**Kick-off: hand-operated wire rope hoist, 4,000 lb**

Riggers, line crews and recovery teams need to lift, pull and lower loads where there is no power. They work with long ropes, and a pull may run to 100 m or more without re-rigging. We plan 3,000 hoists a year.

**Work**
- Rated load 17.8 kN, proof loaded to 125% before it ships.
- It hauls, lowers under control, and holds the load when the operator lets go.
- It uses the customers' 11.5 mm galvanised wire rope, which may be 5% oversize when new and a tenth undersize when worn. A new rope must feed through by hand.
- At least 45 mm of rope per out-and-back stroke, with no more than 550 N at the hand at rated load.
- Duty is 200 m of full-load hauling a year for ten years, outdoors in rain and mud.

**Safety**
- If somebody heaves too hard, hauling must give way between 125% and 200% of rated load, with the load still held. The crew must be able to restore it on site with hand tools.
- Nobody may be able to free the rope with more than 1 kN on it. It must still come free when the hoist merely hangs from its anchor.

**Fit**
- The anchor end takes slings and shackle pins up to 30 mm thick.
- The body fits a truck locker space 750 mm long, 400 mm high and 170 mm wide. The operating handle stows beside it, within the same 750 mm.
- One person carries it: 25 kg at most, without rope and handle.

**Making it**
- Factory cost target: $450.
- We are a metalworking shop for lifting tackle. Any special tool must pay for itself within two years, and assembly is two people at a bench with hand tools.

## Design

**A hundred metres of rope rules out a drum**

A drum with a core of 16 rope diameters is 184 mm across. If 140 mm of the permitted width holds rope, 100 m of it winds up to about 390 mm. That fills the 400 mm height before there is a flange or a frame. The first layer alone puts 17.8 kN × 98 mm = 1,740 N m on the shaft, so it would also need gearing.

I let the rope pass straight through instead. Two gripping blocks pull it hand over hand, and the tail leaves through the anchor hook's hollow shank. Rope length then costs no size or mass.

**One moving block or two**

One moving block and one fixed gripper would be simpler, but only one swing in two hauls. With a crank swing of 36° either way, 45 mm per cycle needs a throw of 45 / (2 × sin 36°) = 38 mm. With the hand 1,135 mm from the crank's axis, that takes 17,800 × 38 / 1,135 = 596 N before friction, which is over the limit.

With two blocks on opposite crank pins, both swings haul. A 27 mm throw moves each block 31.7 mm, so the geometry gives 63.5 mm per cycle. The hand needs 17,800 × 27 / 1,135 = 423 N before friction.

The crank crosses the rope, so its web has a 34 × 14 mm slot with flared mouths. The rope stays level in it while the crank rocks. Nylon rollers on the blocks run in channels in the casing and take the plates' side force.

**A grip that tightens with the load**

A single eccentric pinching the rope over 20 mm would load it five times as hard as a jaw 104 mm long. I use long jaws, kept parallel by two pairs of cams 54 mm apart.

Each cam pair carries a key of two half-round lobes, set 8 mm apart. One lobe lifts the U-shaped lower jaw and the other presses the flat upper jaw down. The rope pulls at the end of a 50 mm cam arm, so the squeeze is 50/8 = 6.25 times the pull without friction. The jaws' 90° seats multiply the normal force by 1.41.

Key friction lowers the squeeze to an estimated 4.4 times. The rope then needs a friction of 1 / (2 × 1.41 × 4.4) = 0.08 to lock.

The cams turn 13° to open, which parts the jaws by 8 × sin 13° = 1.8 mm, or 1.3 mm on the rope's diameter. They turn 21.5° to close, to follow a worn rope. A spring on the tails of each block's actuating cams starts the grip.

**Lowering and letting go**

A second lever is pinned to the rear block's cams and linked to the front block's. Pushing it eases one block while the other carries the load.

To free the rope, a ball lever turns both sets of cams back. A push-button catch guards it, and the hook guards the catch. Load draws the hook and its strengthener out by 4 mm, and a tab then bars the button.

Two springs of about 46.5 N/mm, preloaded by 3.2 mm, hold the hook in with about 300 N. The hoist weighs about 206 N, so it can hang and still be released. The hook is fully drawn at about 670 N.

**Keeping the load out of the casing**

Flat 6 mm side plates of about 490 × 240 mm would weigh 11 kg the pair. Drawn shells of 2.66 mm sheet take about 5 kg, and the roller channels, the neck and the depth come with the pressing. Both the mass and the cost target favour them.

Such thin sheet shouldn't carry the anchor load, so a 6.35 mm S355 bearing plate is welded inside each shell. The strengthener, 9.53 mm of 42CrMo4, bridges their windows and carries the hook's head. The bars behind the windows shear at about 4 × 10.9 × 6.35 mm × 282 MPa = 78 kN.

**A handle that gives way on purpose**

A one-piece handle with this reach wouldn't stow, so it telescopes. Off the lever it closes to 663 mm.

Three aluminium 6061-T6 pins, lying half in the lever's hub and half in the shaft, carry the torque. They let go at about 3 × 6 × 18 mm × 12.5 mm × 207 MPa = 838 N m. At that torque the outer tube sees about 430 MPa at the end of the lever's stub. Mild steel would bend first, so both tubes are heat-treated 42CrMo4.

A set screw in a ring groove keeps the hub on the shaft after the pins shear. Six spare pins lie inside the stub.

**Where tooling should pay**

- **Forged:** the hook, crankshaft, forward lever and reverse lever are drop forged in 42CrMo4, with draft, and with stock on the fits. The crankshaft's draft isn't in the model yet.
- **Blanked in dies:** cams and connecting plates, at 6,000 to 12,000 a year, should earn their dies. They need generous webs round the holes and rounded corners in the keyed holes.
- **Laser cut:** the strengthener, release lever and catch are needed once per hoist, so they get no die.
- **Pressed and milled:** the lower jaws are pressed to a U in three strokes. The upper jaws are milled from flat bar.
- **Moulded:** rollers and crank bushes are nylon, which doesn't rust. Each bush carries about 8,900 N / (26 × 24 mm) = 14 MPa.
- **Bought:** bolts, locknuts, E-clips, the latch rivet, the detent ball, the grooved pin and the set screw come from suppliers.

**Building it at a bench**

1. Weld the bosses and bearing plates into the shells, and plate them.
2. Build each jaw block. A nail through the spring rod holds the spring compressed until the block is pinned.
3. Join both blocks to the crank. Add the reverse and release levers, links, stop pin and rollers.
4. Lay the hook, catch and mechanism in the far shell, with the rope guide and spacers, and close the near shell over them.
5. Bolt on the neck straps and carrying handle.
6. Grease the shaft's seat for the hub, slide on the forward lever, drive in the shear pins, tighten the set screw and fit the handle.
7. Reeve the rope and proof load.

**Check against the brief**

- **Holding 17.8 kN hands-off:** to be tested. It depends on rope friction above 0.08, so graphite and molybdenum disulphide must be kept off the rope.
- **Proof load:** to be tested. I expect the bearing plates' window corners to yield slightly the first time. The bending of the bars there and of the slotted strengthener must be calculated first, and either made thicker if it would stay bent.
- **Rope sizes:** not shown for a new rope, to be tested for a worn one. With the lever resting on its catch, the front block opens only about 1 mm over 11.5 mm, and an oversize rope is 12.1 mm. That leaves 0.4 mm for all tolerances, which must be added up; if they take more, the cams must open further. The jaws close to about 9.6 mm, which leaves a worn 10.4 mm rope only some 0.8 mm to be crushed by the load. If it gives more, the cams need more closing travel.
- **Pull length:** met; nothing limits it.
- **45 mm per stroke:** to be tested. The geometry gives 63.5 mm, and I estimate a loss of 3 to 6 mm at each of the two changes of grip.
- **550 N at the hand:** to be tested. It is 423 N before friction and an estimated 470 to 495 N with it. Dry bearings would use up the margin.
- **Controlled lowering:** to be tested. The reverse lever can overrun by 10 to 20°, opening the eased block further while the other holds. Whether it can ease that one too is still to be worked out; if so, it needs a stop.
- **Overload at 125 to 200%:** met by calculation with fresh pins in mid-swing, at 174% without friction and about 150% with it. Not shown at the ends of the swing, where the crank's arm is shorter: it is about 180% with friction, but 174 / cos 36° = 215% without. The least friction and the strongest pins must be reckoned with, and the pins shortened if they could pass 200%. That the jaws then still hold the load is to be tested. Resetting takes a 3 mm key, a hammer, grease and a block under the shaft's far end.
- **No release above 1 kN:** met with the lever shut, as the hook is fully drawn at about 670 N. Missed while a hand holds the lever part-way up, because the button then stays in as load comes on. Before production, a load of more than 1 kN must also keep the ball lever from opening the jaws or holding them back, at every angle where they still grip. The model doesn't have this safeguard yet.
- **Release while hanging:** met, 300 N of spring against 206 N.
- **Duty:** to be tested. Two kilometres is about 36,000 strokes. I estimate 48,000 for the shaft's groove, but only 10,000 for a set of shear pins, which are replaced as they tire. A change interval that keeps them above 125% has yet to be set.
- **Rain and mud:** to be tested. Nothing is sealed. The hub's bare ground seat is greased at assembly and again at each change of shear pins, since rust there would raise the overload limit.
- **30 mm anchor:** met, over 35 mm with the latch open.
- **Locker:** met, against 750 × 400 × 170 mm. The body is 660 mm long (664 with the hook drawn), about 352 mm high and 147 mm wide; the handle is 663 mm.
- **Mass:** met, about 21 kg against 25 kg.
- **$450:** not costed. Pressed shells, laser-cut single pieces and bought hardware serve it. The two-year tool payback isn't costed either, and bench assembly is to be tested.

design.py (build123d, millimetres) builds the pieces and their assembly, and ends with product, the parts list, where each made piece names the folder of its shop programs. Its other words: bodies: what moves as one, the first standing still; joins: how the copies of a body hold; joints: a tree, each at 0 in the pose drawn; after: joints that move first; holds_by: the pair that keeps a setting, or hand, or load; stops: copies that meet at the end of a range; loops: pins that close a linkage; followers: pushed along until they touch; springs: their two ends; cables: drawn only; order: each copy with the way it comes from, and how far; show: about six seconds of the product at work; stands: false if it is held, hung or bolted down; mounted: what a wall, door or bench holds; comes_out: pulls right out; along: threaded on before the wire is fixed; carries: the load of its use; yearly: how many are made in a year; spec: the ratings, loads, sizes and flows of such a product; turn: leaves its place by turning. Part 1 of 2:

FILE: design.py
"""Hand-operated pass-through wire rope hoist, 4,000 lb."""

from functools import cache
from math import acos, asin, atan2, cos, degrees, radians, sin, sqrt, tan

from build123d import *

# Places are (x, height) from the crank's axis, which crosses the rope; +x is the load end.
# Flat pieces are drawn in XY, and their z ("out") points to the forward lever's side.
# An outline lists its corners counter-clockwise as (x, y, radius); a negative radius is hollow.


def lean(length, angle):
    """A length that leans from upright toward the load."""
    return Vector(length * sin(radians(angle)), length * cos(radians(angle)))


def heading(a, b):
    return degrees(atan2((b - a).Y, (b - a).X))


RATING, ROPE, ROPE_Z = 17800, 11.5, 87  # newtons; the rope's diameter and height
SHEET, PLATE, CAM_T = 2.66, 4.76, 6.35  # stock thicknesses
PLAY, PIN_PLAY, CLIP_PLAY = 0.2, 0.16, 0.05  # between plates, on the diameter of pins, in a clip's groove
SHELL_PLAY = 0.6  # against pressed and welded faces
DRAFT = 6  # forgings
RIDGES = 0.04

# Casing: inside sizes of a shell
DEEP, SHALLOW, TRACK_DEPTH = 37.3, 24.3, 13
FACE = DEEP + SHEET
WALL_DRAFT, WALL_R, TRACK_DRAFT, TRACK_R, FOOT_R = 5, 6.5, 8, 3.5, 3
DROP = 27  # rope to the jaw pins and the roller track
LOWER_PANEL = [(-30, -39, 42), (320, -29, 52), (326, 26, 46), (-32, 32, 40)]
UPPER_PANEL = [(-18, 95, 52), (-50, 20, 20), (325, 20, 20), (325, 54, 18), (142, 107, 40)]
TRACK_HALF = 23.5
TRACK = [(118, -DROP, TRACK_HALF), (282, -DROP, TRACK_HALF)]
NECK_R = 14.3
LIPS = [((-90, 136), (170, 120), 3.4, 70), ((118, 150), (176, 70), 8.5, 55)]  # lever slots: middle, size, rise, ramp
GRIP_BOLTS = [(237, 130), (380, 62)]
RIM = [(-38, -27, 60), (330, -19, 68), (384, 61, 14), (362, 77, -10), (256, 116, -5), (*GRIP_BOLTS[0], 12),
       (216, 133, -5), (143, 107, 47), (-15, 94, 60), (-93, 92, 5)]
STRAP_X, STRAP_W, STRAP_ENDS, STRAP_HOLES = -88, 20, (-42, 70), (58, 30, -30)
STRAP_BOLTS = [(STRAP_X, h) for h in STRAP_HOLES]
ENTRY_BOLTS = [(387.5, 31), (387.5, -31)]
THROUGH_BOLT, SPACER_SCREW, SPACER_D, SPACER_WALL = (30, -67), (318, -67), 9.525, 1.5
M8_HOLE, M6_HOLE, SPACER_THREAD = 9, 6.6, 13
RATING_PLATE = (170, 23)
GUIDE_X, GUIDE_LENGTH, GUIDE_FLANGE, ROPE_BORE = 365, 40, 34, 15
GUIDE_SEAT, GUIDE_NECK, GUIDE_NOSE, MOUTH = (5, 33.2), 2 * NECK_R - SHELL_PLAY, 22, 2

# Carrying handle
GRIP = [(219, 129.5, 5), (250, 117, 5), (265, 133, -10), (293, 141, -20), (359, 83, -14), (369, 64.5, 4.5),
        (377.5, 52.5, 4.5), (394, 53, 5), (349, 75, 50), (298, 149, 35)]
GRIP_HALF, GRIP_SEAT, GRIP_RECESS, GRIP_SLOT, GRIP_CUTTER = 12, 5.8, 20, 5.6, 100
GRIP_SLOTS = [(222, 96), (381, 28)]  # middles of the slitting saw's cuts
GRIP_RIBS = (Vector(322, 155), -47, 15, 5)  # first rib, direction, pitch, count

# Crank and its bearings
LEAN, SWING, THROW = 21, 36, 27  # the lever leans on its stop, with the crank at the end of its swing
STROKE = 2 * lean(THROW, SWING).X  # of each jaw block
STOP_ARM, WEB_R, COLLAR_D, COLLAR_END = 56, 15, 28, 26.8  # a pin in the crank's tail meets horns on both bearing plates
WEB = [(0, -STOP_ARM, 11), (0, 0, WEB_R), (0, THROW, 13), (0, 0, WEB_R)]
STOP_PIN = lean(-STOP_ARM, SWING)
JOURNAL, JOURNAL_D, FAR_END, NEAR_END = 26, 25.8, 55, 92  # the far end stands proud, to lie on a block while shear pins are driven
ROPE_SLOT, SLOT_MOUTH = (34, 14), 3
BUSH_D, BUSH_TAPER, BUSH_FLANGE, BUSH_RIM, BUSH_LENGTH = 32, 0.01, 2, 35, 24  # the seat has the moulding's draft
BOSS_IN, BOSS_OUT, BOSS_D, BOSS_R, SPIGOT_D = COLLAR_END + SHELL_PLAY + BUSH_FLANGE, 54, 56, 5, 42

# The hook's stem, and the strengthener that carries it
HEAD_X, HEAD_D, HEAD_T, HEAD_BEVEL, HEAD_ROOT, HEAD_MOUTH = -31, 48, 8, (5, 3.5), 3, 5
SHANK_D, COLLAR_X, COLLAR_R = 28, -99, 19
YOKE_T, YOKE_ENDS, TENON, BEARING_T = 9.53, (-30, 36.5), 36, 6.35
BEARING_BACK, WINDOW_R = -55.5, 3.5  # middles of a bearing plate's rear corners; the round reliefs at its window's loaded face
YOKE_X, YOKE_BEVEL = HEAD_X - HEAD_T - YOKE_T - 0.05, HEAD_ROOT + PLAY
DRAW, TAB_OUT, TAB_W, TAB_TOP = 4, 17, 8, 49  # a load draws both out so far, and the strengthener's tab then bars the lock pusher
POCKETS, POCKET_D, POCKET_DEPTH = (-23.5, 23.5), 13.5, 4  # for two springs that push them back, with 1.5 times the hanging hoist's weight

# Forward lever and telescopic handle, measured along the lever from the crank's axis
HUB_HALF, HUB_R, HUB_BORE, HUB_SEAT = 18, 23.5, 25, 24.96  # it slides on and off by hand
HUB_OUT = NEAR_END - HUB_HALF
SET_D, SET_LENGTH, SET_AT = 6, 10, -9  # a set screw under the hub keeps it on when the pins have sheared
SET_GROOVE, GROOVE_FLAT, GROOVE_R = 23, 5, 2  # the ring groove that its tip runs in
SHEAR_D, SHEAR_HOLE, SHEAR_LENGTH = 6.1, 6, 18  # driven in; they let go at about 1.5 times the rating
SHEAR_PINS = [lean(sqrt(HUB_SEAT ** 2 - SHEAR_HOLE ** 2) / 2, a) for a in (0, 120, 240)]
SHEAR_SEATS = [pin.rotate(Axis.Z, SWING - LEAN) for pin in SHEAR_PINS]
SHOULDER, STUB_D, STUB_ROOT, STUB_END, STUB_CHAMFER = 31.5, 28.5, 2.5, 160, 3
STORE_D, STORE_DEPTH, STORE_LID = 13.5, 2 * SHEAR_LENGTH + 7.5, 4
FLANGE_T, FLANGE_D, STUD_D, STUD_HEAD, STUD_LENGTH, STUD_DEPTH = PLATE, 42, 5, (11, 3.2), 15, 9.5
STUD_AT = (FLANGE_D + STUD_D) / 2 + 0.8
OUTER_D, OUTER_WALL, SEAM, OUTER_END, SLEEVE_END = 33.7, 2.3, 551, 650, 660  # cold-drawn tube, in one length
OUTER_AT, OUTER_BORE = SHOULDER + STUB_ROOT, OUTER_D - 2 * OUTER_WALL  # it ends inside the flange, which is welded on from below
SEAM_R, SEAM_DEPTH = 1.5, 0.2
INNER_D, INNER_WALL, HANDLE_END = 25.4, 2.1, 811
SLEEVE_D, SLEEVE_BORE, SLEEVE_NOSE, RING_D, RING_BORE = OUTER_BORE - 0.3, INNER_D + 0.6, 7, 30, INNER_D + 0.15
CAP_LID, CAP_D, CAP_LENGTH, RING_LENGTH = 3, 31.5, 24, 10
PLUG_AT, PLUG_HEAD, PLUG_NECK, PLUG_SHANK, PLUG_CONE = STUB_END + STORE_LID, 10, 16, 20, 30
PLUG_D, PLUG_SHANK_D = OUTER_BORE - 0.9, INNER_D - 2 * INNER_WALL - 0.1
BALL_D, BALL_AT, BALL_FLOOR, BALL_GROOVE = 8, 8.5, 9, (4.15, 0.6)  # the ball finds a ring groove in the sleeve at any angle
INNER_AT, EXTENSION = PLUG_AT + PLUG_HEAD + PLUG_NECK, SEAM - PLUG_AT - PLUG_HEAD

# Jaw blocks
BLOCKS = {"rear": Vector(92.5, -DROP), "front": Vector(268, -DROP)}  # pins of the actuating cams
CAM_PITCH, CAM_ARM, CAM_EYE, CAM_TAIL, CAM_R = 54, 50, 93, 24, 25
LOBE_R, LOBE_OFFSET, S_CORNER, KEY_PLAY = 10, 8, 2.1, 0.1
OPENING, CLOSING = 13, 21.5  # the cams' turn from upright: to open, and to grip a rope that is worn by a tenth and crushed by the load
JAW_LENGTH, JAW_AT, JAW_TOP, JAW_CORNER, U_HALF, U_WALL = 104, 25, 48, 10, 6.6, 6.35
JAW_T, JAW_HEIGHT, JAW_LIP = 12.7, 44.45, 2.5
VEE_ROOT, JAW_MOUTH = 4, (9.3, 7)  # the rope wedges in seats of 90 degrees; radius and length of their flared ends
KEY_HEIGHT = CAM_ARM - DROP
CAM_IN = U_HALF + U_WALL + PLAY
CAM_OUT = CAM_IN + CAM_T
PLATE_IN = CAM_OUT + PLAY
PLATE_OUT, WEB_HALF = PLATE_IN + PLATE, PLATE_IN - PLAY
JAW_PIN, LINK_PIN, TRUNNION, EYE_R, LINK_R = 14, 10, 8, 14.5, 12
CRANK_EYE_R = THROW - COLLAR_D / 2 - 0.5
CLIPS = {JAW_PIN: (12, 23, 1.3), LINK_PIN: (8, 16, 1)}  # DIN 6799: groove, outside, thickness
AXLE_HALF, ROLLER_IN, ROLLER_OUT, ROLLER_R, ROLLER_WALL = 48, 37, 49.5, 23.5, 4
ROD_D, ROD_LENGTH, ROD_SHOULDER, NAIL_AT, NAIL_D, CROSS_D, CROSS_FLAT = 8, 74, 12, 65, 2.5, 15.875, 5
FORK_D, FORK_SEAT, FORK_REACH = 19, JAW_PIN + PLAY, 2
CROSSPIECE = (CROSS_D, CAM_IN - PLAY, TRUNNION - PIN_PLAY, CAM_OUT - PLAY)
NEXT, TAIL = Vector(CAM_PITCH, 0), Vector(0, -CAM_TAIL)
KEYS = [Vector(x - JAW_AT, KEY_HEIGHT) for x in (0, CAM_PITCH)]  # from the middle of a jaw's seat
CRANK_PINS = {"rear": lean(-THROW, SWING), "front": lean(THROW, SWING)}
AXLES = {"rear": BLOCKS["rear"] + NEXT, "front": BLOCKS["front"]}
JAW_PINS = {"rear": BLOCKS["rear"], "front": BLOCKS["front"] + NEXT}
EYES = {name: pin + Vector(0, CAM_EYE) for name, pin in BLOCKS.items()}

# Reverse lever, drawn upright about the middle line of its tang
REVERSE_LEAN, REVERSE_HALF, REVERSE_SHOULDER = 24.5, 7, 137
REVERSE_HOLES = [Vector(-14.5, -2), Vector(-12.5, 31), Vector(0, 60)]  # rear cams, floating pin, reverse links
REVERSE = [(*tuple(REVERSE_HOLES[0])[:2], 13), (0, 60, 16), (36, 103, -20), (26.5, 127, 4), (26.5, REVERSE_SHOULDER - 4, 4),
           (14, REVERSE_SHOULDER + 3, -3), (8, 157, 3), (-8, 157, 3), (-14, REVERSE_SHOULDER + 3, -3),
           (-13, REVERSE_SHOULDER - 4, 3.5), (-56.5, 85, -40), (*tuple(REVERSE_HOLES[1])[:2], 14)]
REVERSE_PANEL = [(0, 88, 11), (8, 112, 4), (15.5, 131, -8), (3.5, 211, 4), (-3.5, 211, 4), (-15.5, 131, -8), (-8, 112, 4)]
TANG, TANG_AT, TANG_HALF = (23, 90), 175, 10  # so thick that its corners fill the handle's bore
REVERSE_AT = EYES["rear"] - REVERSE_HOLES[0].rotate(Axis.Z, -REVERSE_LEAN)
_, FLOATING_PIN, TOP_PIN = [REVERSE_AT + hole.rotate(Axis.Z, -REVERSE_LEAN) for hole in REVERSE_HOLES]
LINK_IN, WASHER_D = 7.7, 20

# Release lever and lock pusher
PIVOT, PIVOT_D, PIVOT_END = Vector(-24, 127), 17.462, 14
PIVOT_PIN = (PIVOT_D, SHALLOW - SHELL_PLAY / 2, PIVOT_END - 0.3, SHALLOW + SHEET + 1)
CLUTCH_ARM, CLUTCH_LEAN, LIFT = 55, 31, 60
CLUTCH_PIN = PIVOT + lean(CLUTCH_ARM, 180 - CLUTCH_LEAN)
LOST_MOTION, OVERRUN, RELEASE_R = 33.3, 12, 10.5  # slots in the release links let the jaws close on a worn rope, and stand open on a thick one
FINGER = [(63, 19, -5), (73, 25, 3), (73, 61.5, 3), (60, 68, -5)]  # reach, angle, radius; its corners meet the catch pin, shut and open
KNOB, KNOB_R, KNOB_TILT, KNOB_TAPER, KNOB_TIP = Vector(-124, 115), 16, -11, 28, 26
HEEL = (12, 142.7, 4)  # the shut lever rests with it under the casing's top
BLADE = [HEEL, (-52, 138, 5), (-102, 118, 4), (-100, 104, 4), (-40, 80, -16),
         *((*tuple(PIVOT + lean(reach, 180 - angle))[:2], radius) for reach, angle, radius in FINGER)]
PUSHER, PUSHER_W, PUSHER_T, PUSH = Vector(-46, 46), 20, 6.35, 8
PUSHER_TONGUE, PUSHER_SEAT, CATCH_AT, CATCH_D, CATCH_LENGTH = 8, -12, 32, 8, 18
PUSHER_RAMP, PUSHER_RIB = 30, (22, 10)  # the ramp's angle to the stroke, and the rib behind its notch

# Anchor hook: inner point, outer point and half thickness, from neck to tip
HOOK = [(-102, 17, -102, -17, 14), (-118, 18, -118, -20, 13), (-137, 19, -130, -27, 12), (-152, 6, -141, -39, 12),
        (-168, -8, -155, -55, 12.5), (-181, -21, -174, -65, 14), (-194, -25, -196, -68, 14.5), (-208, -21, -226, -58, 15),
        (-218, -10, -247, -34, 15), (-220, 2, -255, 0, 15), (-214, 16, -243, 32, 14), (-200, 26, -217, 48, 12),
        (-185, 33, -196, 53, 10), (-174, 43, -181, 57, 7), (-166, 49, -171, 61, 5.5), (-161.5, 52, -166, 61, 4),
        (-160, 55.5, -162.5, 59, 1.5)]
HOOK_SECTION = [(0, 0), (0.05, 0.5), (0.17, 0.88), (0.38, 1), (0.65, 0.94), (0.85, 0.76), (0.95, 0.42), (1, 0)]
SCOOP_X, SCOOP_R, SCOOP_FLOOR, SCOOP_RISE = -107, 11, -8.5, 7
LUG, LUG_R, LUG_HALF, LUG_SLOT, LUG_CUTTER, LUG_FLOOR = Vector(-117, 25), 9, 12.5, 16, 50, 6.2
LATCH_T, LATCH_HALF, LATCH_BACK, LATCH_LENGTH, LATCH_TILT, LATCH_OPEN = 1.52, 13, 11, 61, -13.5, 54.5
LATCH_NOTCH, RIVET_D, RIVET_HEAD = (16, 6.9), 6, (10.5, 3.6)

# Coil springs: wire, outside, active coils, free and fitted length
JAW_SPRING = (2.2, 17, 9, 62, (NEXT - TAIL).length - ROD_SHOULDER - CROSS_FLAT)
PUSHER_SPRING = (1.2, 16, 7, 35, DEEP + PUSHER_SEAT)
BALL_SPRING = (1.2, 7.6, 7, 21.5, 16.5)
HOOK_SPRING = (2.3, 13, 5, 28, 24.8)
# Torsion springs: wire, coil radius, pitch, degrees wound, first and last leg
LATCH_SPRING = (1.5, 4.75, 1.6, 3036.8, 8, 16)
RELEASE_SPRING = (2, 11, 2.2, 1561.8, 54, 46)

UP = (Align.CENTER, Align.CENTER, Align.MIN)
DOWN = (Align.CENTER, Align.CENTER, Align.MAX)


# ---------------------------------------------------------------- shared features
def outline(corners, grow=0):
    """The face inside a belt laid round the corners' circles."""
    rings = [(Vector(x, y), r + grow) for x, y, r in corners]
    spans = list(zip(rings, rings[1:] + rings[:1]))
    normals = [(b - a).normalized().rotate(Axis.Z, -degrees(acos((ra - rb) / (b - a).length))) for (a, ra), (b, rb) in spans]
    with BuildLine() as belt:
        for k, ((a, ra), (b, rb)) in enumerate(spans):
            TangentArc(a + normals[k - 1] * ra, a + normals[k] * ra, tangent=normals[k - 1].rotate(Axis.Z, 90))
            Line(a + normals[k] * ra, b + normals[k] * rb)
    return Face(belt.wire())


def plate(corners, holes, thickness=PLATE, window=None):
    """A flat piece with round holes (place, diameter)."""
    with BuildPart() as part:
        with BuildSketch():
            add(outline(corners))
            for place, d in holes:
                with Locations(place):
                    Circle(d / 2, mode=Mode.SUBTRACT)
            if window:
                add(window, mode=Mode.SUBTRACT)
        extrude(amount=thickness)
    return part.part


def drafted(face, half, radius, draft=DRAFT):
    """A forged or cast form, drafted both ways from z = 0."""
    with BuildPart() as part:
        extrude(face, amount=half, taper=draft)
        fillet(edges().group_by(Axis.Z)[-1], radius)
        mirror(about=Plane.XY)
    return part.part


def turned(profile):
    """A round piece from its (radius, z) profile."""
    with BuildPart() as part:
        with BuildSketch(Plane.XZ):
            Polygon(*profile, align=None)
        revolve(axis=Axis.Z)
    return part.part


def shouldered(d, shoulder, pin, end):
    """A bar with a pin turned on each end."""
    half = [(d / 2, shoulder), (pin / 2, shoulder), (pin / 2, end - 0.5), (pin / 2 - 0.5, end), (0, end)]
    return turned([(r, -z) for r, z in half[::-1]] + half)


def tube(d, bore, length):
    with BuildPart() as part:
        Cylinder(d / 2, length, align=UP)
        Cylinder(bore / 2, length, align=UP, mode=Mode.SUBTRACT)
    return part.part


def drilled(d, depth):
    """A blind hole down from z = 0, with the drill's point."""
    return turned([(0, 5), (0, -depth - 0.3 * d), (d / 2, -depth), (d / 2, 5)])


def coil_spring(wire, outside, coils, free, fitted):
    return tube(outside, outside - 2 * wire, fitted)


def torsion_spring(wire, radius, pitch, wound, first, last):
    rise = pitch * wound / 360
    with BuildPart() as part:
        with Locations((0, 0, -wire / 2 - 0.05)):
            add(tube(2 * radius + wire + 0.1, 2 * radius - wire - 0.1, rise + wire + 0.1))
        for turn, z, leg in ((0, 0, -first), (wound, rise, last)):
            with BuildSketch(Plane.YZ.rotated((0, 0, turn))), Locations((-radius, z)):
                Circle(wire / 2)
            extrude(amount=leg)
    return part.part


# ---------------------------------------------------------------- casing
def panel(corners, base, depth, draft, radius, skin):
    with BuildPart() as part:
        with BuildSketch(Plane.XY.offset(base + skin)):
            add(outline(corners, skin * tan(radians(45 - draft / 2))))
        extrude(amount=depth, taper=draft)
        fillet(edges().group_by(Axis.Z)[-1], radius + skin)
    return part.part


def lip(middle, size, rise, ramp, skin):
    """A raised stretch of flange: two of them leave a slot for a lever."""
    with BuildPart() as part:
        with BuildSketch(Plane.XY.offset(skin)), Locations(middle):
            Rectangle(*(side + 2 * skin * tan(radians(45 - ramp / 2)) for side in size))
        extrude(amount=rise, taper=ramp)
        fillet(edges().group_by(Axis.Z)[-1], FOOT_R + skin)
    return part.part


@cache
def shell_form(skin):
    """All that lies under the shell's inside (skin 0) or outside (skin SHEET)."""
    forms = [Pos(150, 35, skin) * Box(720, 400, 30 + skin, align=DOWN),
             panel(LOWER_PANEL, 0, DEEP, WALL_DRAFT, WALL_R, skin),
             panel(UPPER_PANEL, 0, SHALLOW, WALL_DRAFT, WALL_R, skin),
             panel(TRACK, DEEP - SHEET, TRACK_DEPTH + SHEET, TRACK_DRAFT, TRACK_R, skin),
             Pos(150, 0) * Cylinder(NECK_R + skin, 620, rotation=(0, 90, 0)),
             *(lip(*row, skin) for row in LIPS)]
    with BuildPart() as part:
        add(forms)
        fillet(new_edges(*forms, combined=part.part), FOOT_R + SHEET - skin)
    return part.part


SHELL_HOLES = [((0, 0), DEEP, SPIGOT_D + PLAY), (PIVOT, SHALLOW, PIVOT_END), (THROUGH_BOLT, DEEP, M6_HOLE), (SPACER_SCREW, DEEP, M6_HOLE),
               *((place, 0, M8_HOLE) for place in STRAP_BOLTS + ENTRY_BOLTS + GRIP_BOLTS)]  # place, depth of the panel, diameter


def pusher_slot(width):
    return Pos(PUSHER) * RectangleRounded(width + 0.8, PUSHER_T + 0.8, 1)


def shell(slot):
    with BuildPart() as part:
        add(shell_form(SHEET))
        add(shell_form(0), mode=Mode.SUBTRACT)
        with BuildSketch(Plane.XY.offset(-1)):
            add(outline(RIM))
            add(slot, mode=Mode.SUBTRACT)
            for place, _, d in SHELL_HOLES:
                with Locations(place):
                    Circle(d / 2, mode=Mode.SUBTRACT)
        extrude(amount=60, mode=Mode.INTERSECT)
    return part.part


def make_near_shell():
    return shell(pusher_slot(PUSHER_W))


def make_far_shell():  # the near one's mirror image
    return mirror(shell(pusher_slot(PUSHER_TONGUE)), Plane.XY)


def strap_form(skin):
    with BuildPart() as part:
        with BuildSketch(Plane.YZ):
            with Locations((0, SHEET + skin)):
                Rectangle(180, 30 + skin, align=(Align.CENTER, Align.MAX))
            Circle(NECK_R + SHEET + PLAY + skin)
            fillet(vertices().sort_by_distance((0, 0, 0))[:2], FOOT_R + SHEET + 0.5 - skin)
        extrude(amount=30, both=True)
    return part.part


def make_neck_strap():
    forms = strap_form(SHEET), strap_form(0)
    with BuildPart() as part:
        add(forms[0])
        add(forms[1], mode=Mode.SUBTRACT)
        with BuildSketch():
            with Locations((0, sum(STRAP_ENDS) / 2)):
                RectangleRounded(STRAP_W, STRAP_ENDS[1] - STRAP_ENDS[0], 4)
            with Locations(*((0, h) for h in STRAP_HOLES)):
                Circle(M8_HOLE / 2, mode=Mode.SUBTRACT)
        extrude(amount=30, mode=Mode.INTERSECT)
    return part.part

def make_bearing_plate():
    window = Pos(YOKE_X + (YOKE_T - DRAW) / 2, 0) * Rectangle(YOKE_T + DRAW + 2 * CLIP_PLAY, TENON + SHELL_PLAY)
    window += Pos(YOKE_X - DRAW - CLIP_PLAY + WINDOW_R, 0) * SlotCenterToCenter(TENON + SHELL_PLAY, 2 * WINDOW_R, rotation=90)
    horn = [(STOP_PIN.X - 14.5, STOP_PIN.Y - 1, 7), (STOP_PIN.X, STOP_PIN.Y, -JAW_PIN / 2)]
    corners = [(0, 0, 36), (BEARING_BACK, 28, 8), (BEARING_BACK, -32, 8), *horn, (0, 0, STOP_ARM - 9), *((-x, y, r) for x, y, r in horn[::-1])]
    return plate(corners, [((0, 0), SPIGOT_D + PLAY)], BEARING_T, window)

def make_bearing_boss():
    with BuildPart() as part:
        add(turned([(BUSH_D / 2, BOSS_IN), (SPIGOT_D / 2, BOSS_IN), (SPIGOT_D / 2, FACE), (BOSS_D / 2, FACE),
                    (BOSS_D / 2, BOSS_OUT), (BUSH_D / 2 - BUSH_TAPER * (BOSS_OUT - BOSS_IN), BOSS_OUT)]))
        fillet(edges().group_by(Axis.Z)[-1].sort_by(SortBy.LENGTH)[-1], BOSS_R)
    return part.part


def make_crank_bush():
    seat = BUSH_D / 2 - 0.05
    return turned([(JOURNAL / 2, -BUSH_FLANGE), (BUSH_RIM / 2, -BUSH_FLANGE), (BUSH_RIM / 2, 0), (seat, 0),
                   (seat - BUSH_TAPER * BUSH_LENGTH, BUSH_LENGTH), (JOURNAL / 2, BUSH_LENGTH)])


def shank_slot(grow=0):
    return Pos(0, YOKE_ENDS[0]) * SlotCenterToCenter(-2 * YOKE_ENDS[0], 2 * (NECK_R + grow), rotation=90)


def strengthener_side():
    inside, (foot, top), slot = DEEP - BEARING_T - SHELL_PLAY / 2, YOKE_ENDS, shank_slot()
    with BuildSketch() as side:
        with Locations((0, (foot + top) / 2)):
            RectangleRounded(2 * inside, top - foot, 5)
        with Locations((-TAB_OUT, top)):
            RectangleRounded(TAB_W, 2 * (TAB_TOP - top), 1)
        fillet(vertices().sort_by_distance((-TAB_OUT, top, 0))[:2], 2)
        Rectangle(2 * DEEP - SHELL_PLAY, TENON)
        add(slot, mode=Mode.SUBTRACT)
    return side.sketch


def make_strengthener():
    side, bevel, pocket = strengthener_side(), shank_slot(YOKE_BEVEL), drilled(POCKET_D, POCKET_DEPTH)
    with BuildPart() as part:
        extrude(side, amount=YOKE_T)
        extrude(Pos(0, 0, YOKE_T) * bevel, amount=-YOKE_BEVEL - 1, taper=45, mode=Mode.SUBTRACT)  # clears the radius under the hook's head
        add([Pos(x, 0) * Rot(180, 0, 0) * pocket for x in POCKETS], mode=Mode.SUBTRACT)
    return part.part


def make_rope_guide():
    bore, neck, flange, (first, last) = ROPE_BORE / 2, GUIDE_NECK / 2, GUIDE_FLANGE / 2, GUIDE_SEAT
    return turned([(bore + MOUTH, 0), (flange, 0), (flange, first), (neck, first), (neck, last), (flange, last), (flange, last + 1.5),
                   (GUIDE_NOSE / 2, GUIDE_LENGTH), (bore + MOUTH, GUIDE_LENGTH), (bore, GUIDE_LENGTH - 2 * MOUTH), (bore, 2 * MOUTH)])


def make_spacer_tube():
    return tube(SPACER_D, SPACER_D - 2 * SPACER_WALL, 2 * DEEP)


def make_threaded_spacer():
    hole = Pos(0, 0, DEEP) * (drilled(5, SPACER_THREAD + 4) + tube(6, 4, SPACER_THREAD).moved(Pos(0, 0, -SPACER_THREAD)))
    with BuildPart() as part:
        Cylinder(SPACER_D / 2, 2 * DEEP)
        add([hole, Rot(180, 0, 0) * hole], mode=Mode.SUBTRACT)
    return part.part


@cache
def grip_casting():
    first, way, pitch, count = GRIP_RIBS
    body = drafted(outline(GRIP), GRIP_HALF, 3.5, draft=3)
    with BuildPart() as part:
        add(body)
        with BuildSketch(Plane.XY.offset(GRIP_HALF - 1)):
            with Locations(*(first + lean(k * pitch, 90 - way) for k in range(count))):
                SlotOverall(13, 6, rotation=way + 90)
        ribs = extrude(amount=1.4, taper=45)
        mirror(ribs, Plane.XY)
    return part.part


def make_carrying_handle():
    with BuildPart() as part:
        add(grip_casting())
        with Locations(*GRIP_SLOTS):
            Cylinder(GRIP_CUTTER / 2, GRIP_SLOT, mode=Mode.SUBTRACT)
        with Locations(*(Plane.XY.offset(GRIP_HALF + 1).location * Pos(p) for p in GRIP_BOLTS),
                       *(Pos(*p, -GRIP_HALF - 1) * Rot(180, 0, 0) for p in GRIP_BOLTS)):
            CounterBoreHole(M8_HOLE / 2, GRIP_RECESS / 2, GRIP_HALF + 1 - GRIP_SEAT, depth=GRIP_HALF + 1)
    return part.part


# ---------------------------------------------------------------- hook
def hook_section(xi, yi, xo, yo, half):
    inner, outer = Vector(xi, yi), Vector(xo, yo)
    crown = Edge.make_spline([inner + (outer - inner) * u + Vector(0, 0, half * v) for u, v in HOOK_SECTION],
                             parameters=list(range(len(HOOK_SECTION))))
    return Face(Wire([crown, Edge.make_line(outer, inner)]))


@cache
def hook_half():
    """Bow, collar and lug, on one side of the parting."""
    collar = Rot(0, 90, 0) * turned([(0, COLLAR_X - 12), (12, COLLAR_X - 11), (COLLAR_R, COLLAR_X - 7), (COLLAR_R, COLLAR_X), (0, COLLAR_X)])
    lug = outline([(LUG.X, LUG.Y, LUG_R), (LUG.X - 10, 16, 5), (LUG.X + 7, 14, 5)])
    with BuildPart() as part:
        extrude(lug, amount=LUG_HALF, taper=DRAFT)
        fillet(edges().group_by(Axis.Z)[-1], 1.5)
        add(split(collar, Plane.XY, mode=Mode.PRIVATE))
        loft([hook_section(*row) for row in HOOK])
    return part.part


def hook_scoop():
    """The hollow that leads the rope's tail out beside the hook."""
    mouth = Plane((SCOOP_X, 0, SCOOP_FLOOR + SCOOP_R), x_dir=(0, -1, 0), z_dir=(-cos(radians(SCOOP_RISE)), 0, sin(radians(SCOOP_RISE))))
    with BuildPart() as part:
        with BuildSketch(mouth):
            add(outline([(0, 0, SCOOP_R), (0, 32, SCOOP_R + 8)]))
        extrude(amount=75)
    return part.part


def hook_stem():
    """Shank and head, along z."""
    shank, head, back, (narrower, shorter) = SHANK_D / 2, HEAD_D / 2, HEAD_X - HEAD_T, HEAD_BEVEL
    with BuildPart() as part:
        with BuildSketch(Plane.XZ):
            Polygon((0, COLLAR_X), (shank, COLLAR_X), (shank, back), (head, back), (head, HEAD_X - shorter), (head - narrower, HEAD_X),
                    (ROPE_BORE / 2 + HEAD_MOUTH, HEAD_X), (0, HEAD_X - HEAD_MOUTH - ROPE_BORE / 2), align=None)
            fillet(vertices().sort_by_distance((shank, back, 0))[0], HEAD_ROOT)
        revolve(axis=Axis.Z)
    return part.part


def make_hook():
    half, scoop, stem = hook_half(), hook_scoop(), Rot(0, 90, 0) * hook_stem()
    with BuildPart() as part:
        add(half)
        mirror(about=Plane.XY)
        add(stem)
        add(scoop, mode=Mode.SUBTRACT)
        with BuildSketch(Plane.YZ):
            Circle(ROPE_BORE / 2)
        extrude(amount=SCOOP_X - 2, mode=Mode.SUBTRACT)
        with Locations(LUG):
            Cylinder(RIVET_D / 2 + 0.1, 2 * LUG_HALF + 2, mode=Mode.SUBTRACT)
        with Locations(LUG + Vector(0, LUG_CUTTER / 2 - LUG_FLOOR)):
            Cylinder(LUG_CUTTER / 2, LUG_SLOT, mode=Mode.SUBTRACT)  # room for the spring
    return part.part


def latch_side():
    """Seen from the side, from the rivet; its back lies along y = LATCH_BACK."""
    with BuildSketch() as side:
        add(outline([(0, 0, 10), (8, LATCH_BACK + 2, 2), (2 - LATCH_LENGTH, LATCH_BACK + 2, 2), (2 - LATCH_LENGTH, LATCH_BACK - 4, 2)]))
        Circle(RIVET_D / 2 + 0.1, mode=Mode.SUBTRACT)
    return side.sketch


def make_latch():
    side = latch_side()
    with BuildPart() as part:
        with BuildSketch(Plane.YZ):
            with Locations((LATCH_BACK - 20, 0)):
                RectangleRounded(40, 2 * (LATCH_HALF + LATCH_T), 2 * LATCH_T)
                RectangleRounded(40 - 2 * LATCH_T, 2 * LATCH_HALF, LATCH_T, mode=Mode.SUBTRACT)
        extrude(amount=LATCH_LENGTH + 5, both=True)
        extrude(side, amount=20, both=True, mode=Mode.INTERSECT)
        with BuildSketch(Plane.XZ), Locations((-LATCH_LENGTH, 0)):
            RectangleRounded(2 * LATCH_NOTCH[1], LATCH_NOTCH[0], 3)
        extrude(amount=-20, mode=Mode.SUBTRACT)
    return part.part


# ---------------------------------------------------------------- crank, forward lever and handle
def make_crankshaft():
    journal, seat, step, end = JOURNAL_D / 2, HUB_SEAT / 2, HUB_OUT - HUB_HALF, NEAR_END
    shaft = turned([(0, -FAR_END), (journal - 1, -FAR_END), (journal, 1 - FAR_END), (journal, -COLLAR_END), (COLLAR_D / 2, -COLLAR_END),
                    (COLLAR_D / 2, COLLAR_END), (journal, COLLAR_END), (journal, step), (seat, step), (seat, end - 0.5),
                    (seat - 0.5, end), (2.5, end), (0, end - 4.3)])
    with BuildPart() as part:
        with BuildSketch():
            add(outline(WEB))
            with Locations((0, THROW), (0, -THROW), (0, -STOP_ARM)):
                Circle(JAW_PIN / 2, mode=Mode.SUBTRACT)
        extrude(amount=WEB_HALF, both=True)
        add(shaft)
        with BuildSketch(Plane.XZ), Locations((SET_GROOVE / 2 + GROOVE_R, HUB_OUT + SET_AT)):
            SlotCenterToCenter(GROOVE_FLAT, 2 * GROOVE_R, rotation=90)
        revolve(axis=Axis.Z, mode=Mode.SUBTRACT)
        with BuildSketch(Plane.YZ):
            SlotOverall(*ROPE_SLOT)
        extrude(amount=WEB_R, both=True, mode=Mode.SUBTRACT)
        with BuildSketch(Plane.YZ.offset(WEB_R + 1)):
            SlotOverall(*(side + 2 * (SLOT_MOUTH + 1) for side in ROPE_SLOT))
        mouth = extrude(amount=-SLOT_MOUTH - 2, taper=45, mode=Mode.SUBTRACT)
        mirror(mouth, Plane.YZ, mode=Mode.SUBTRACT)
        with Locations(*(pin + Vector(0, 0, end) for pin in SHEAR_SEATS)):
            Cylinder(SHEAR_HOLE / 2, SHEAR_LENGTH, align=DOWN, mode=Mode.SUBTRACT)
    return part.part


def stop_pin_profile():  # the shells keep it in the crank
    r, end = (JAW_PIN - PIN_PLAY) / 2, DEEP - SHELL_PLAY
    return [(0, -end), (r - 0.8, -end), (r, 0.8 - end), (r, end - 0.8), (r - 0.8, end), (0, end)]


def make_stop_pin():
    return turned(stop_pin_profile())


@cache
def lever_forging():
    """With stock on the hub's faces, the shoulder and the stub."""
    top, rough = SHOULDER + 2.5, STUB_D / 2 + 1.5
    neck = [(37.5, 24, -18.5), (14, top - 5, 5)]
    hub = drafted(outline([(0, 0, HUB_R), *neck, *((-x, y, r) for x, y, r in neck[::-1])]), HUB_HALF + 1, 2.5, draft=5)
    lug = drafted(outline([(-8, 4, 10), (0, top - 5.5, 5), (-26, top - 5.5, 5), (-26, 20, 5)]), 15.5, 2.5, draft=5)
    stub = turned([(0, 20), (rough + 1.5, 20), (rough + 1.5, top), (rough, top + 4), (rough, STUB_END - 2), (rough - 3, STUB_END + 1), (0, STUB_END + 4)])
    with BuildPart() as part:
        add([hub, lug, Rot(-90, 0, 0) * stub])
    return part.part


def make_forward_lever():
    forging, store, stud, r = lever_forging(), drilled(STORE_D, STORE_DEPTH), drilled(STUD_D, STUD_DEPTH), STUB_D / 2
    with BuildPart() as part:
        add(forging)
        with BuildSketch():
            Polygon((0, -30), (50, -30), (50, SHOULDER), (r, SHOULDER), (r, STUB_END - STUB_CHAMFER), (r - STUB_CHAMFER, STUB_END), (0, STUB_END), align=None)
            fillet(vertices().sort_by_distance((r, SHOULDER, 0))[0], STUB_ROOT)
        revolve(axis=Axis.Y, mode=Mode.INTERSECT)
        Box(100, 2 * STUB_END + 10, 2 * HUB_HALF, mode=Mode.INTERSECT)
        Cylinder(HUB_BORE / 2, 2 * HUB_HALF, mode=Mode.SUBTRACT)
        with Locations(*SHEAR_PINS):
            Cylinder(SHEAR_HOLE / 2, 2 * HUB_HALF, mode=Mode.SUBTRACT)
        with Locations((0, 0, SET_AT)):
            Cylinder(SET_D / 2, HUB_R, rotation=(90, 0, 0), align=UP, mode=Mode.SUBTRACT)
        add([Pos(0, STUB_END) * Rot(-90, 0, 0) * store, Pos(-STUD_AT, SHOULDER) * Rot(-90, 0, 0) * stud], mode=Mode.SUBTRACT)
    return part.part


def make_shear_pin():
    with BuildPart() as part:
        Cylinder(SHEAR_D / 2, SHEAR_LENGTH, align=DOWN)
        chamfer(edges().sort_by(Axis.Z)[0], 0.5)
    return part.part


def make_stub_cap():  # its lid overhangs the stub's chamfer, for the fingers
    plug, lid = STORE_D / 2 + 0.08, STUB_D / 2 - 0.75
    bead = [(plug - 0.6, -7), (plug + 0.1, -5.5), (plug - 0.06, -4.5)]
    return turned([(0, 0), (plug - 1.7, 0), (plug - 1.5, -7), *bead, (plug, 0), (lid, 0), (lid - 0.3, STORE_LID), (0, STORE_LID)])


def make_mushroom_stud():
    return round_head(STUD_D + RIDGES, STUD_LENGTH, *STUD_HEAD)


def make_handle_flange():
    with BuildPart() as part:
        with BuildSketch():
            Circle(FLANGE_D / 2)
            Circle((OUTER_D + PLAY) / 2, mode=Mode.SUBTRACT)
            with Locations((-FLANGE_D / 2, 0)):
                Rectangle(FLANGE_D / 2, STUD_HEAD[0] + 1, mode=Mode.SUBTRACT)  # lets the stud's head through
        extrude(amount=FLANGE_T)
    return part.part


OUTER_LENGTH, INNER_LENGTH = OUTER_END - OUTER_AT, HANDLE_END - CAP_LID - INNER_AT


def make_outer_tube():
    with BuildPart() as part:
        add(tube(OUTER_D, OUTER_BORE, OUTER_LENGTH))
        with Locations((0, 0, SEAM - OUTER_AT)):
            Torus(OUTER_D / 2 + SEAM_R - SEAM_DEPTH, SEAM_R, mode=Mode.SUBTRACT)
    return part.part


def plug_cone(d):
    """How far the plug's cone runs from its head to this diameter."""
    return (PLUG_D - d) / 2 / tan(radians(PLUG_CONE))


def make_guide_sleeve():
    """It lines the outer tube from the ring on, and is welded at its nose, where the tube is not bent."""
    bore, outside, length, shoulder, (width, depth) = SLEEVE_BORE / 2, OUTER_D / 2, SLEEVE_END - SEAM, OUTER_END - SEAM, BALL_GROOVE
    groove = [(bore, BALL_AT + width / 2), (bore + depth, BALL_AT + width / 2), (bore + depth, BALL_AT - width / 2), (bore, BALL_AT - width / 2)]
    return turned([(PLUG_D / 2, 0), (SLEEVE_D / 2, 0), (SLEEVE_D / 2, shoulder), (outside, shoulder), (outside, length - SLEEVE_NOSE),
                   (bore + 0.8, length), (bore, length), *groove, (bore, plug_cone(SLEEVE_BORE))])


def make_inner_tube():
    return tube(INNER_D, INNER_D - 2 * INNER_WALL, INNER_LENGTH)


def make_stop_plug():
    head, neck, shank, step = PLUG_D / 2, INNER_D / 2, PLUG_SHANK_D / 2, PLUG_HEAD + PLUG_NECK
    with BuildPart() as part:
        add(turned([(0, 0), (head - 1, 0), (head, 1), (head, PLUG_HEAD), (neck, PLUG_HEAD + plug_cone(INNER_D)), (neck, step), (shank, step),
                    (shank, step + PLUG_SHANK - 1), (shank - 1, step + PLUG_SHANK), (0, step + PLUG_SHANK)]))
        add(Pos(0, neck, PLUG_HEAD + BALL_AT) * Rot(-90, 0, 0) * drilled(BALL_D + PLAY, neck + BALL_FLOOR), mode=Mode.SUBTRACT)
    return part.part


def make_end_collar():
    bore, outside = RING_BORE / 2, RING_D / 2
    return turned([(bore, 0), (outside - 1.5, 0), (outside, 3), (outside, RING_LENGTH), (bore, RING_LENGTH)])


def make_end_cap():
    bore, depth = INNER_D / 2 - 0.6, CAP_LENGTH - CAP_LID
    bead = [(bore - 0.2, 17), (bore - 0.4, 16), (bore - 0.18, 15)]
    with BuildPart() as part:
        add(turned([(bore, 0), (CAP_D / 2, 0), (CAP_D / 2 - 0.4, CAP_LENGTH), (0, CAP_LENGTH), (0, depth), (bore - 0.25, depth), *bead]))
        fillet(edges().group_by(Axis.Z)[-1], 3.5)
    return part.part


# ---------------------------------------------------------------- jaw blocks
def s_section(sweep=0, less=0):
    """Two half rounds, offset along their diameter, about the upper one's middle; the lower may be drawn out to clear its own sweep."""
    middle, lower = lean(LOBE_OFFSET, 90 + sweep), LOBE_R + (PLAY if sweep else 0)
    heel, toe = Vector(middle.X - sqrt(lower ** 2 - middle.Y ** 2), 0), LOBE_OFFSET + lower
    with BuildSketch() as section:
        with BuildLine():
            ThreePointArc((LOBE_R, 0), (0, LOBE_R), (-LOBE_R, 0))
            Line((-LOBE_R, 0), heel)
            ThreePointArc(heel, middle - Vector(0, lower), lean(toe, 90 + sweep))
            if sweep:
                CenterArc((0, 0), toe, -sweep, sweep)
            Line((toe, 0), (LOBE_R, 0))
        make_face()
        fillet(vertices().filter_by_position(Axis.Y, -PLAY, PLAY), S_CORNER)
        if less:
            offset(amount=-less)
    return section.sketch


def jaw_windows(turn):
    """Each seats one lobe and clears the other; its ledges meet the key's flats when the jaws are open."""
    window = Rot(0, 0, turn) * Pos(-LOBE_OFFSET / 2, 0) * Rot(0, 0, OPENING) * s_section(OPENING + CLOSING)
    return [Pos(key) * window for key in KEYS]


def in_vee(radius):
    """How far from the rope's middle a circle lies that touches both flanks of a seat."""
    return (radius - ROPE / 2) * sqrt(2)


def channel(grow=0):
    """The room in a lower jaw, along x, with the seat at its bottom."""
    wide = (0, in_vee(U_HALF), U_HALF)
    section = outline([(0, in_vee(VEE_ROOT), VEE_ROOT), wide, (0, 2 * JAW_TOP, U_HALF), wide], grow)
    return extrude(Plane.ZY * section, amount=JAW_LENGTH, both=True)


def jaw_mouths():
    radius, length = JAW_MOUTH
    mouth = Pos(0, 0, -JAW_LENGTH / 2) * Cone(radius, radius - length * tan(radians(30)), length, align=UP)
    return [Rot(0, turn, 0) * mouth for turn in (-90, 90)]


def jaw_side():
    with BuildSketch() as side:
        Rectangle(JAW_LENGTH, 2 * JAW_TOP)
        fillet(vertices().group_by(Axis.Y)[-1], JAW_CORNER)
    return side.sketch


def make_lower_jaw():
    side, windows, outer, inner, mouths = jaw_side(), jaw_windows(0), channel(U_WALL), channel(), jaw_mouths()
    with BuildPart() as part:
        add(outer)
        add(inner, mode=Mode.SUBTRACT)
        with BuildSketch():
            add(side)
            add(windows, mode=Mode.SUBTRACT)
        extrude(amount=CAM_IN, both=True, mode=Mode.INTERSECT)
        add(mouths, mode=Mode.SUBTRACT)
    return part.part

def make_upper_jaw():
    windows, seat, mouths = jaw_windows(180), outline([(0, -in_vee(VEE_ROOT), VEE_ROOT), (0, -in_vee(JAW_T), JAW_T)]), jaw_mouths()
    with BuildPart() as part:
        with BuildSketch():
            with Locations((0, JAW_LIP + JAW_HEIGHT / 2)):
                Rectangle(JAW_LENGTH, JAW_HEIGHT)
            add(windows, mode=Mode.SUBTRACT)
        extrude(amount=JAW_T / 2, both=True)
        extrude(Plane.ZY * seat, amount=JAW_LENGTH, both=True, mode=Mode.SUBTRACT)
        add(mouths, mode=Mode.SUBTRACT)
    return part.part


def key_section():
    return Pos(-LOBE_OFFSET / 2, 0) * s_section(less=KEY_PLAY)


def make_key():
    section = key_section()
    with BuildPart() as part:
        extrude(section, amount=CAM_OUT, both=True)
    return part.part


def key_hole():
    return Pos(-LOBE_OFFSET / 2, CAM_ARM) * s_section()


CAM_SIDE = [(0, 0, EYE_R), (41, 11, -25), (0, CAM_ARM, CAM_R)]

def make_free_cam():
    return plate([*CAM_SIDE, (-41, 11, -25)], [((0, 0), JAW_PIN)], CAM_T, key_hole())


def make_actuating_cam():
    side = [*CAM_SIDE, (24, 84, -12)]
    corners = [(0, -CAM_TAIL, 11), *side, (0, CAM_EYE, LINK_R), *((-x, y, r) for x, y, r in side[::-1])]
    return plate(corners, [((0, 0), JAW_PIN), ((0, CAM_EYE), LINK_PIN), (TAIL, TRUNNION)], CAM_T, key_hole())


def make_rear_plate():
    crank, first, last = CRANK_PINS["rear"], BLOCKS["rear"], AXLES["rear"]
    corners = [(crank.X, crank.Y, CRANK_EYE_R), (65, -29, 17), (last.X, last.Y, EYE_R), (65, -29, 17), (0, 0, -COLLAR_D / 2 - 0.4)]
    return plate(corners, [(pin, JAW_PIN) for pin in (crank, first, last)])


def make_front_plate():
    """It passes over the rear plate, and covers the keys of both blocks."""
    crank, first, last = CRANK_PINS["front"], BLOCKS["front"], JAW_PINS["front"]
    corners = [(crank.X, crank.Y, CRANK_EYE_R), (STROKE, 0, -COLLAR_D / 2 - 0.4), (75, 21, 14), (AXLES["rear"].X + 2 * STROKE, -DROP, -19),
               (first.X, first.Y, EYE_R), (last.X, last.Y, EYE_R), (last.X - 6, 16, 22), (45, 27.5, 13)]
    return plate(corners, [(pin, JAW_PIN) for pin in (crank, first, last)])


def grooved_end(hole, at):
    """Profile of a pin's end, from the E-clip's groove at z = at."""
    groove, _, clip = CLIPS[hole]
    r, past, end = (hole - PIN_PLAY) / 2, at + clip + CLIP_PLAY, at + clip + 2.6
    return [(r, at), (groove / 2, at), (groove / 2, past), (r, past), (r, end - 0.5), (r - 0.5, end), (0, end)]


def pin_profile(hole, half):
    """Through a stack from -half to half; the head is at -z."""
    head, grip = hole / 2 + 2, half + PLAY / 2
    return [(0, -grip - 3.5), (head - 0.7, -grip - 3.5), (head, -grip - 2.8), (head, -grip), ((hole - PIN_PLAY) / 2, -grip), *grooved_end(hole, grip)]


def make_jaw_pin():
    return turned(pin_profile(JAW_PIN, PLATE_OUT))


def make_eye_pin():
    return turned(pin_profile(LINK_PIN, CAM_OUT))


def make_link_pin():
    return turned(pin_profile(LINK_PIN, LINK_IN + PLATE))


def axle_profile():
    r = (JAW_PIN - PIN_PLAY) / 2
    half = [*grooved_end(JAW_PIN, PLATE_OUT + PLAY / 2)[:4], (r, AXLE_HALF - 0.8), (r - 0.8, AXLE_HALF), (0, AXLE_HALF)]
    return [(x, -z) for x, z in half[::-1]] + half


def make_roller_axle():
    return turned(axle_profile())


def roller_body():
    """Its tread follows the track's wall into both roundings, and bears over its whole width."""
    foot, crown = (Vector(TRACK_HALF - SHELL_PLAY / 2 - (SHEET + z) * tan(radians(TRACK_DRAFT)), DEEP + z - ROLLER_IN) for z in (0, TRACK_DEPTH))
    with BuildPart() as part:
        with BuildSketch(Plane.XZ):
            Polygon((0, 0), (2 * ROLLER_R, 0), (2 * ROLLER_R, foot.Y), foot, crown, (0, crown.Y), align=None)
            for corner, radius in ((foot, FOOT_R + SHEET), (crown, TRACK_R)):
                fillet(vertices().sort_by_distance(corner)[0], radius)
            Rectangle(ROLLER_R, ROLLER_OUT - ROLLER_IN, align=Align.MIN, mode=Mode.INTERSECT)
        revolve(axis=Axis.Z)
    return part.part


def make_roller():
    body, hub, width = roller_body(), JAW_PIN / 2 + ROLLER_WALL, ROLLER_OUT - ROLLER_IN
    reach = ROLLER_IN - PLATE_OUT - CLIPS[JAW_PIN][2] - PLAY  # the hub bears on the axle's clip
    with BuildPart() as part:
        add(body)
        with BuildSketch():
            Circle(ROLLER_R - ROLLER_WALL - 1.5)
            Circle(hub, mode=Mode.SUBTRACT)
            with PolarLocations(0, 6, angular_range=180):
                Rectangle(50, 3, mode=Mode.SUBTRACT)
        extrude(amount=width - ROLLER_WALL, taper=1.5, mode=Mode.SUBTRACT)
        Cone(hub - 0.7, hub - 0.5, reach, align=DOWN)
        with Locations((0, 0, -reach)):
            Cone(JAW_PIN / 2 + 0.22, JAW_PIN / 2, reach + width, align=UP, mode=Mode.SUBTRACT)
    return part.part


def make_crosspiece():
    with BuildPart() as part:
        add(shouldered(*CROSSPIECE))
        Cylinder(ROD_D / 2, CROSS_D + 1, rotation=(0, 90, 0), mode=Mode.SUBTRACT)
        with Locations((CROSS_FLAT + 5, 0)):
            Box(10, CROSS_D, 2 * CAM_IN, mode=Mode.SUBTRACT)  # the spring's seat
    return part.part


def rod_profile(head=FORK_D, foot=-FORK_REACH):
    stem = (ROD_D - PLAY) / 2
    return [(0, foot), (head / 2, foot), (head / 2, ROD_SHOULDER), (stem, ROD_SHOULDER), (stem, ROD_LENGTH - 1), (stem - 1, ROD_LENGTH), (0, ROD_LENGTH)]


def make_spring_rod():
    with BuildPart() as part:
        add(turned(rod_profile()))
        with BuildSketch(Plane.XZ), Locations((0, -5)):
            SlotCenterToCenter(10, FORK_SEAT, rotation=90)
        extrude(amount=FORK_D, both=True, mode=Mode.SUBTRACT)
        with Locations((0, 0, NAIL_AT)):
            Cylinder(NAIL_D / 2, ROD_D, rotation=(0, 90, 0), mode=Mode.SUBTRACT)  # a nail, lying between the cams, holds the spring while the block is pinned
    return part.part


# ---------------------------------------------------------------- reverse and release
@cache
def reverse_forging():
    body = drafted(outline(REVERSE), REVERSE_HALF, 2)
    tang = drafted(Pos(0, TANG_AT) * RectangleRounded(*TANG, 3.5), TANG_HALF, 1.5)
    recess = drafted(outline(REVERSE_PANEL), TANG_HALF - REVERSE_HALF + 1.2, 2, draft=15)
    with BuildPart() as part:
        add([body, tang])
        add([Pos(0, 0, side * TANG_HALF) * recess for side in (1, -1)], mode=Mode.SUBTRACT)
    return part.part


def make_reverse_lever():
    forging, stud = reverse_forging(), drilled(STUD_D, STUD_DEPTH)
    with BuildPart() as part:
        add(forging)
        with Locations(*REVERSE_HOLES):
            Cylinder(LINK_PIN / 2, 2 * REVERSE_HALF, mode=Mode.SUBTRACT)
        add(Pos(STUD_AT, REVERSE_SHOULDER) * Rot(-90, 0, 0) * stud, mode=Mode.SUBTRACT)
    return part.part


def make_reverse_link():
    length = (EYES["front"] - TOP_PIN).length
    return plate([(0, 0, LINK_R), (length, 0, LINK_R)], [((0, 0), LINK_PIN), ((length, 0), LINK_PIN)])


def make_release_link():
    length = (FLOATING_PIN - CLUTCH_PIN).length
    slot = Pos((OVERRUN - LOST_MOTION) / 2, 0) * SlotCenterToCenter(LOST_MOTION + OVERRUN, LINK_PIN + PLAY / 2)
    return plate([(-LOST_MOTION, 0, RELEASE_R), (length, 0, RELEASE_R)], [((length, 0), LINK_PIN)], window=slot)


def make_link_washer():
    return tube(WASHER_D, LINK_PIN + PLAY, PLATE)


def knob_profile():
    """Along +y from the ball's middle."""
    with BuildSketch() as profile:
        add(outline([(0, 0, KNOB_R), (0, (KNOB_R - 1) / sin(radians(KNOB_TAPER)), 1)]))
        split(bisect_by=Plane.XZ.offset(-KNOB_TIP))
    return profile.sketch


def make_knob():
    profile = knob_profile()
    with BuildPart() as part:
        with BuildSketch(Plane.XZ):
            add(profile)
            split(bisect_by=Plane.YZ)
        revolve(axis=Axis.Z)
    return part.part


def make_release_lever():
    notch = Pos(KNOB) * Rot(0, 0, KNOB_TILT - 90) * offset(knob_profile(), 0.1)
    return plate(BLADE, [(PIVOT, PIVOT_D + PLAY), (CLUTCH_PIN, LINK_PIN)], window=notch)


def make_pivot_pin():
    return shouldered(*PIVOT_PIN)


def make_lock_pusher():
    """Drawn with its button toward -y. Shoulders stop it on each shell; the spring sits on the middle one."""
    half, arm = PUSHER_W / 2, CATCH_D - 1
    steps = [(half, -FACE - PUSH - 1, -DEEP), (half + 2.5, -DEEP, -PUSHER_SEAT), (5.7, -PUSHER_SEAT, DEEP - PUSH), (PUSHER_TONGUE / 2, DEEP - PUSH, FACE + 1)]
    side = [(x, y) for x, near, far in steps for y in (near, far)]
    floor, edge = YOKE_X - DRAW - PUSHER.X - SHELL_PLAY, -TAB_OUT - TAB_W / 2 - SHELL_PLAY
    with BuildPart() as part:
        with BuildSketch():
            Polygon(*side, *[(-x, y) for x, y in side[::-1]], align=None)
            fillet(vertices().group_by(Axis.Y)[0], 3)
            with Locations((CATCH_AT / 2, 0)):
                SlotCenterToCenter(CATCH_AT, 2 * arm)
            with Locations((CATCH_AT, 0)):
                Circle(CATCH_D / 2, mode=Mode.SUBTRACT)
            with Locations((-half - 2.5, (edge - arm) / 2)):
                SlotCenterToCenter(*PUSHER_RIB, rotation=90)
            # It passes the strengthener's tab while the hook is in; a loaded hook draws the tab down the ramp, which drives the button out and bars it
            Polygon((half + 5, -arm), (floor, -arm), (floor, edge), (floor + PUSH * tan(radians(PUSHER_RAMP)), edge - PUSH), (half + 5, edge - PUSH),
                    align=None, mode=Mode.SUBTRACT)
        extrude(amount=PUSHER_T)
    return part.part


# ---------------------------------------------------------------- bought parts
def hexagon(flats, height):
    corner = flats / 2 / cos(radians(30))
    with BuildPart() as part:
        with BuildSketch():
            RegularPolygon(corner, 6)
        extrude(amount=height)
        add(turned([(0, 0), (flats / 2, 0), (corner + 0.1, flats / 15), (corner + 0.1, height - flats / 15), (flats / 2, height), (0, height)]), mode=Mode.INTERSECT)
    return part.part


def make_bolt(d, length, flats, height):
    with BuildPart() as part:
        add(hexagon(flats, height))
        Cylinder(d / 2, length, align=DOWN)
    return part.part


def make_nut(d, flats, height, insert=0):
    with BuildPart() as part:
        add(hexagon(flats, height))
        if insert:
            Cylinder(flats * 0.45, height + insert, align=UP)
        Cylinder(d / 2, height + insert, align=UP, mode=Mode.SUBTRACT)
    return part.part


def make_pan_screw():
    with BuildPart() as part:
        add(turned([(0, -12), (3, -12), (3, 0), (6, 0), (6, 2), (3.6, 4.6), (0, 4.6)]))
        with Locations((0, 0, 4.6)), PolarLocations(0, 2, angular_range=180):
            Box(6, 1.2, 5, mode=Mode.SUBTRACT)
    return part.part


def make_set_screw():
    with BuildPart() as part:
        Cylinder(SET_D / 2, SET_LENGTH, align=DOWN)
        chamfer(edges().sort_by(Axis.Z)[0], 0.6)
        with BuildSketch():
            RegularPolygon(1.5, 6, major_radius=False)
        extrude(amount=-3.9, mode=Mode.SUBTRACT)
    return part.part


def make_clip(hole):
    groove, outside, thickness = CLIPS[hole]
    with BuildPart() as part:
        add(tube(outside, groove, thickness))
        with Locations((outside / 2, 0)):
            Box(outside, 0.87 * groove, 3 * thickness, mode=Mode.SUBTRACT)
    return part.part
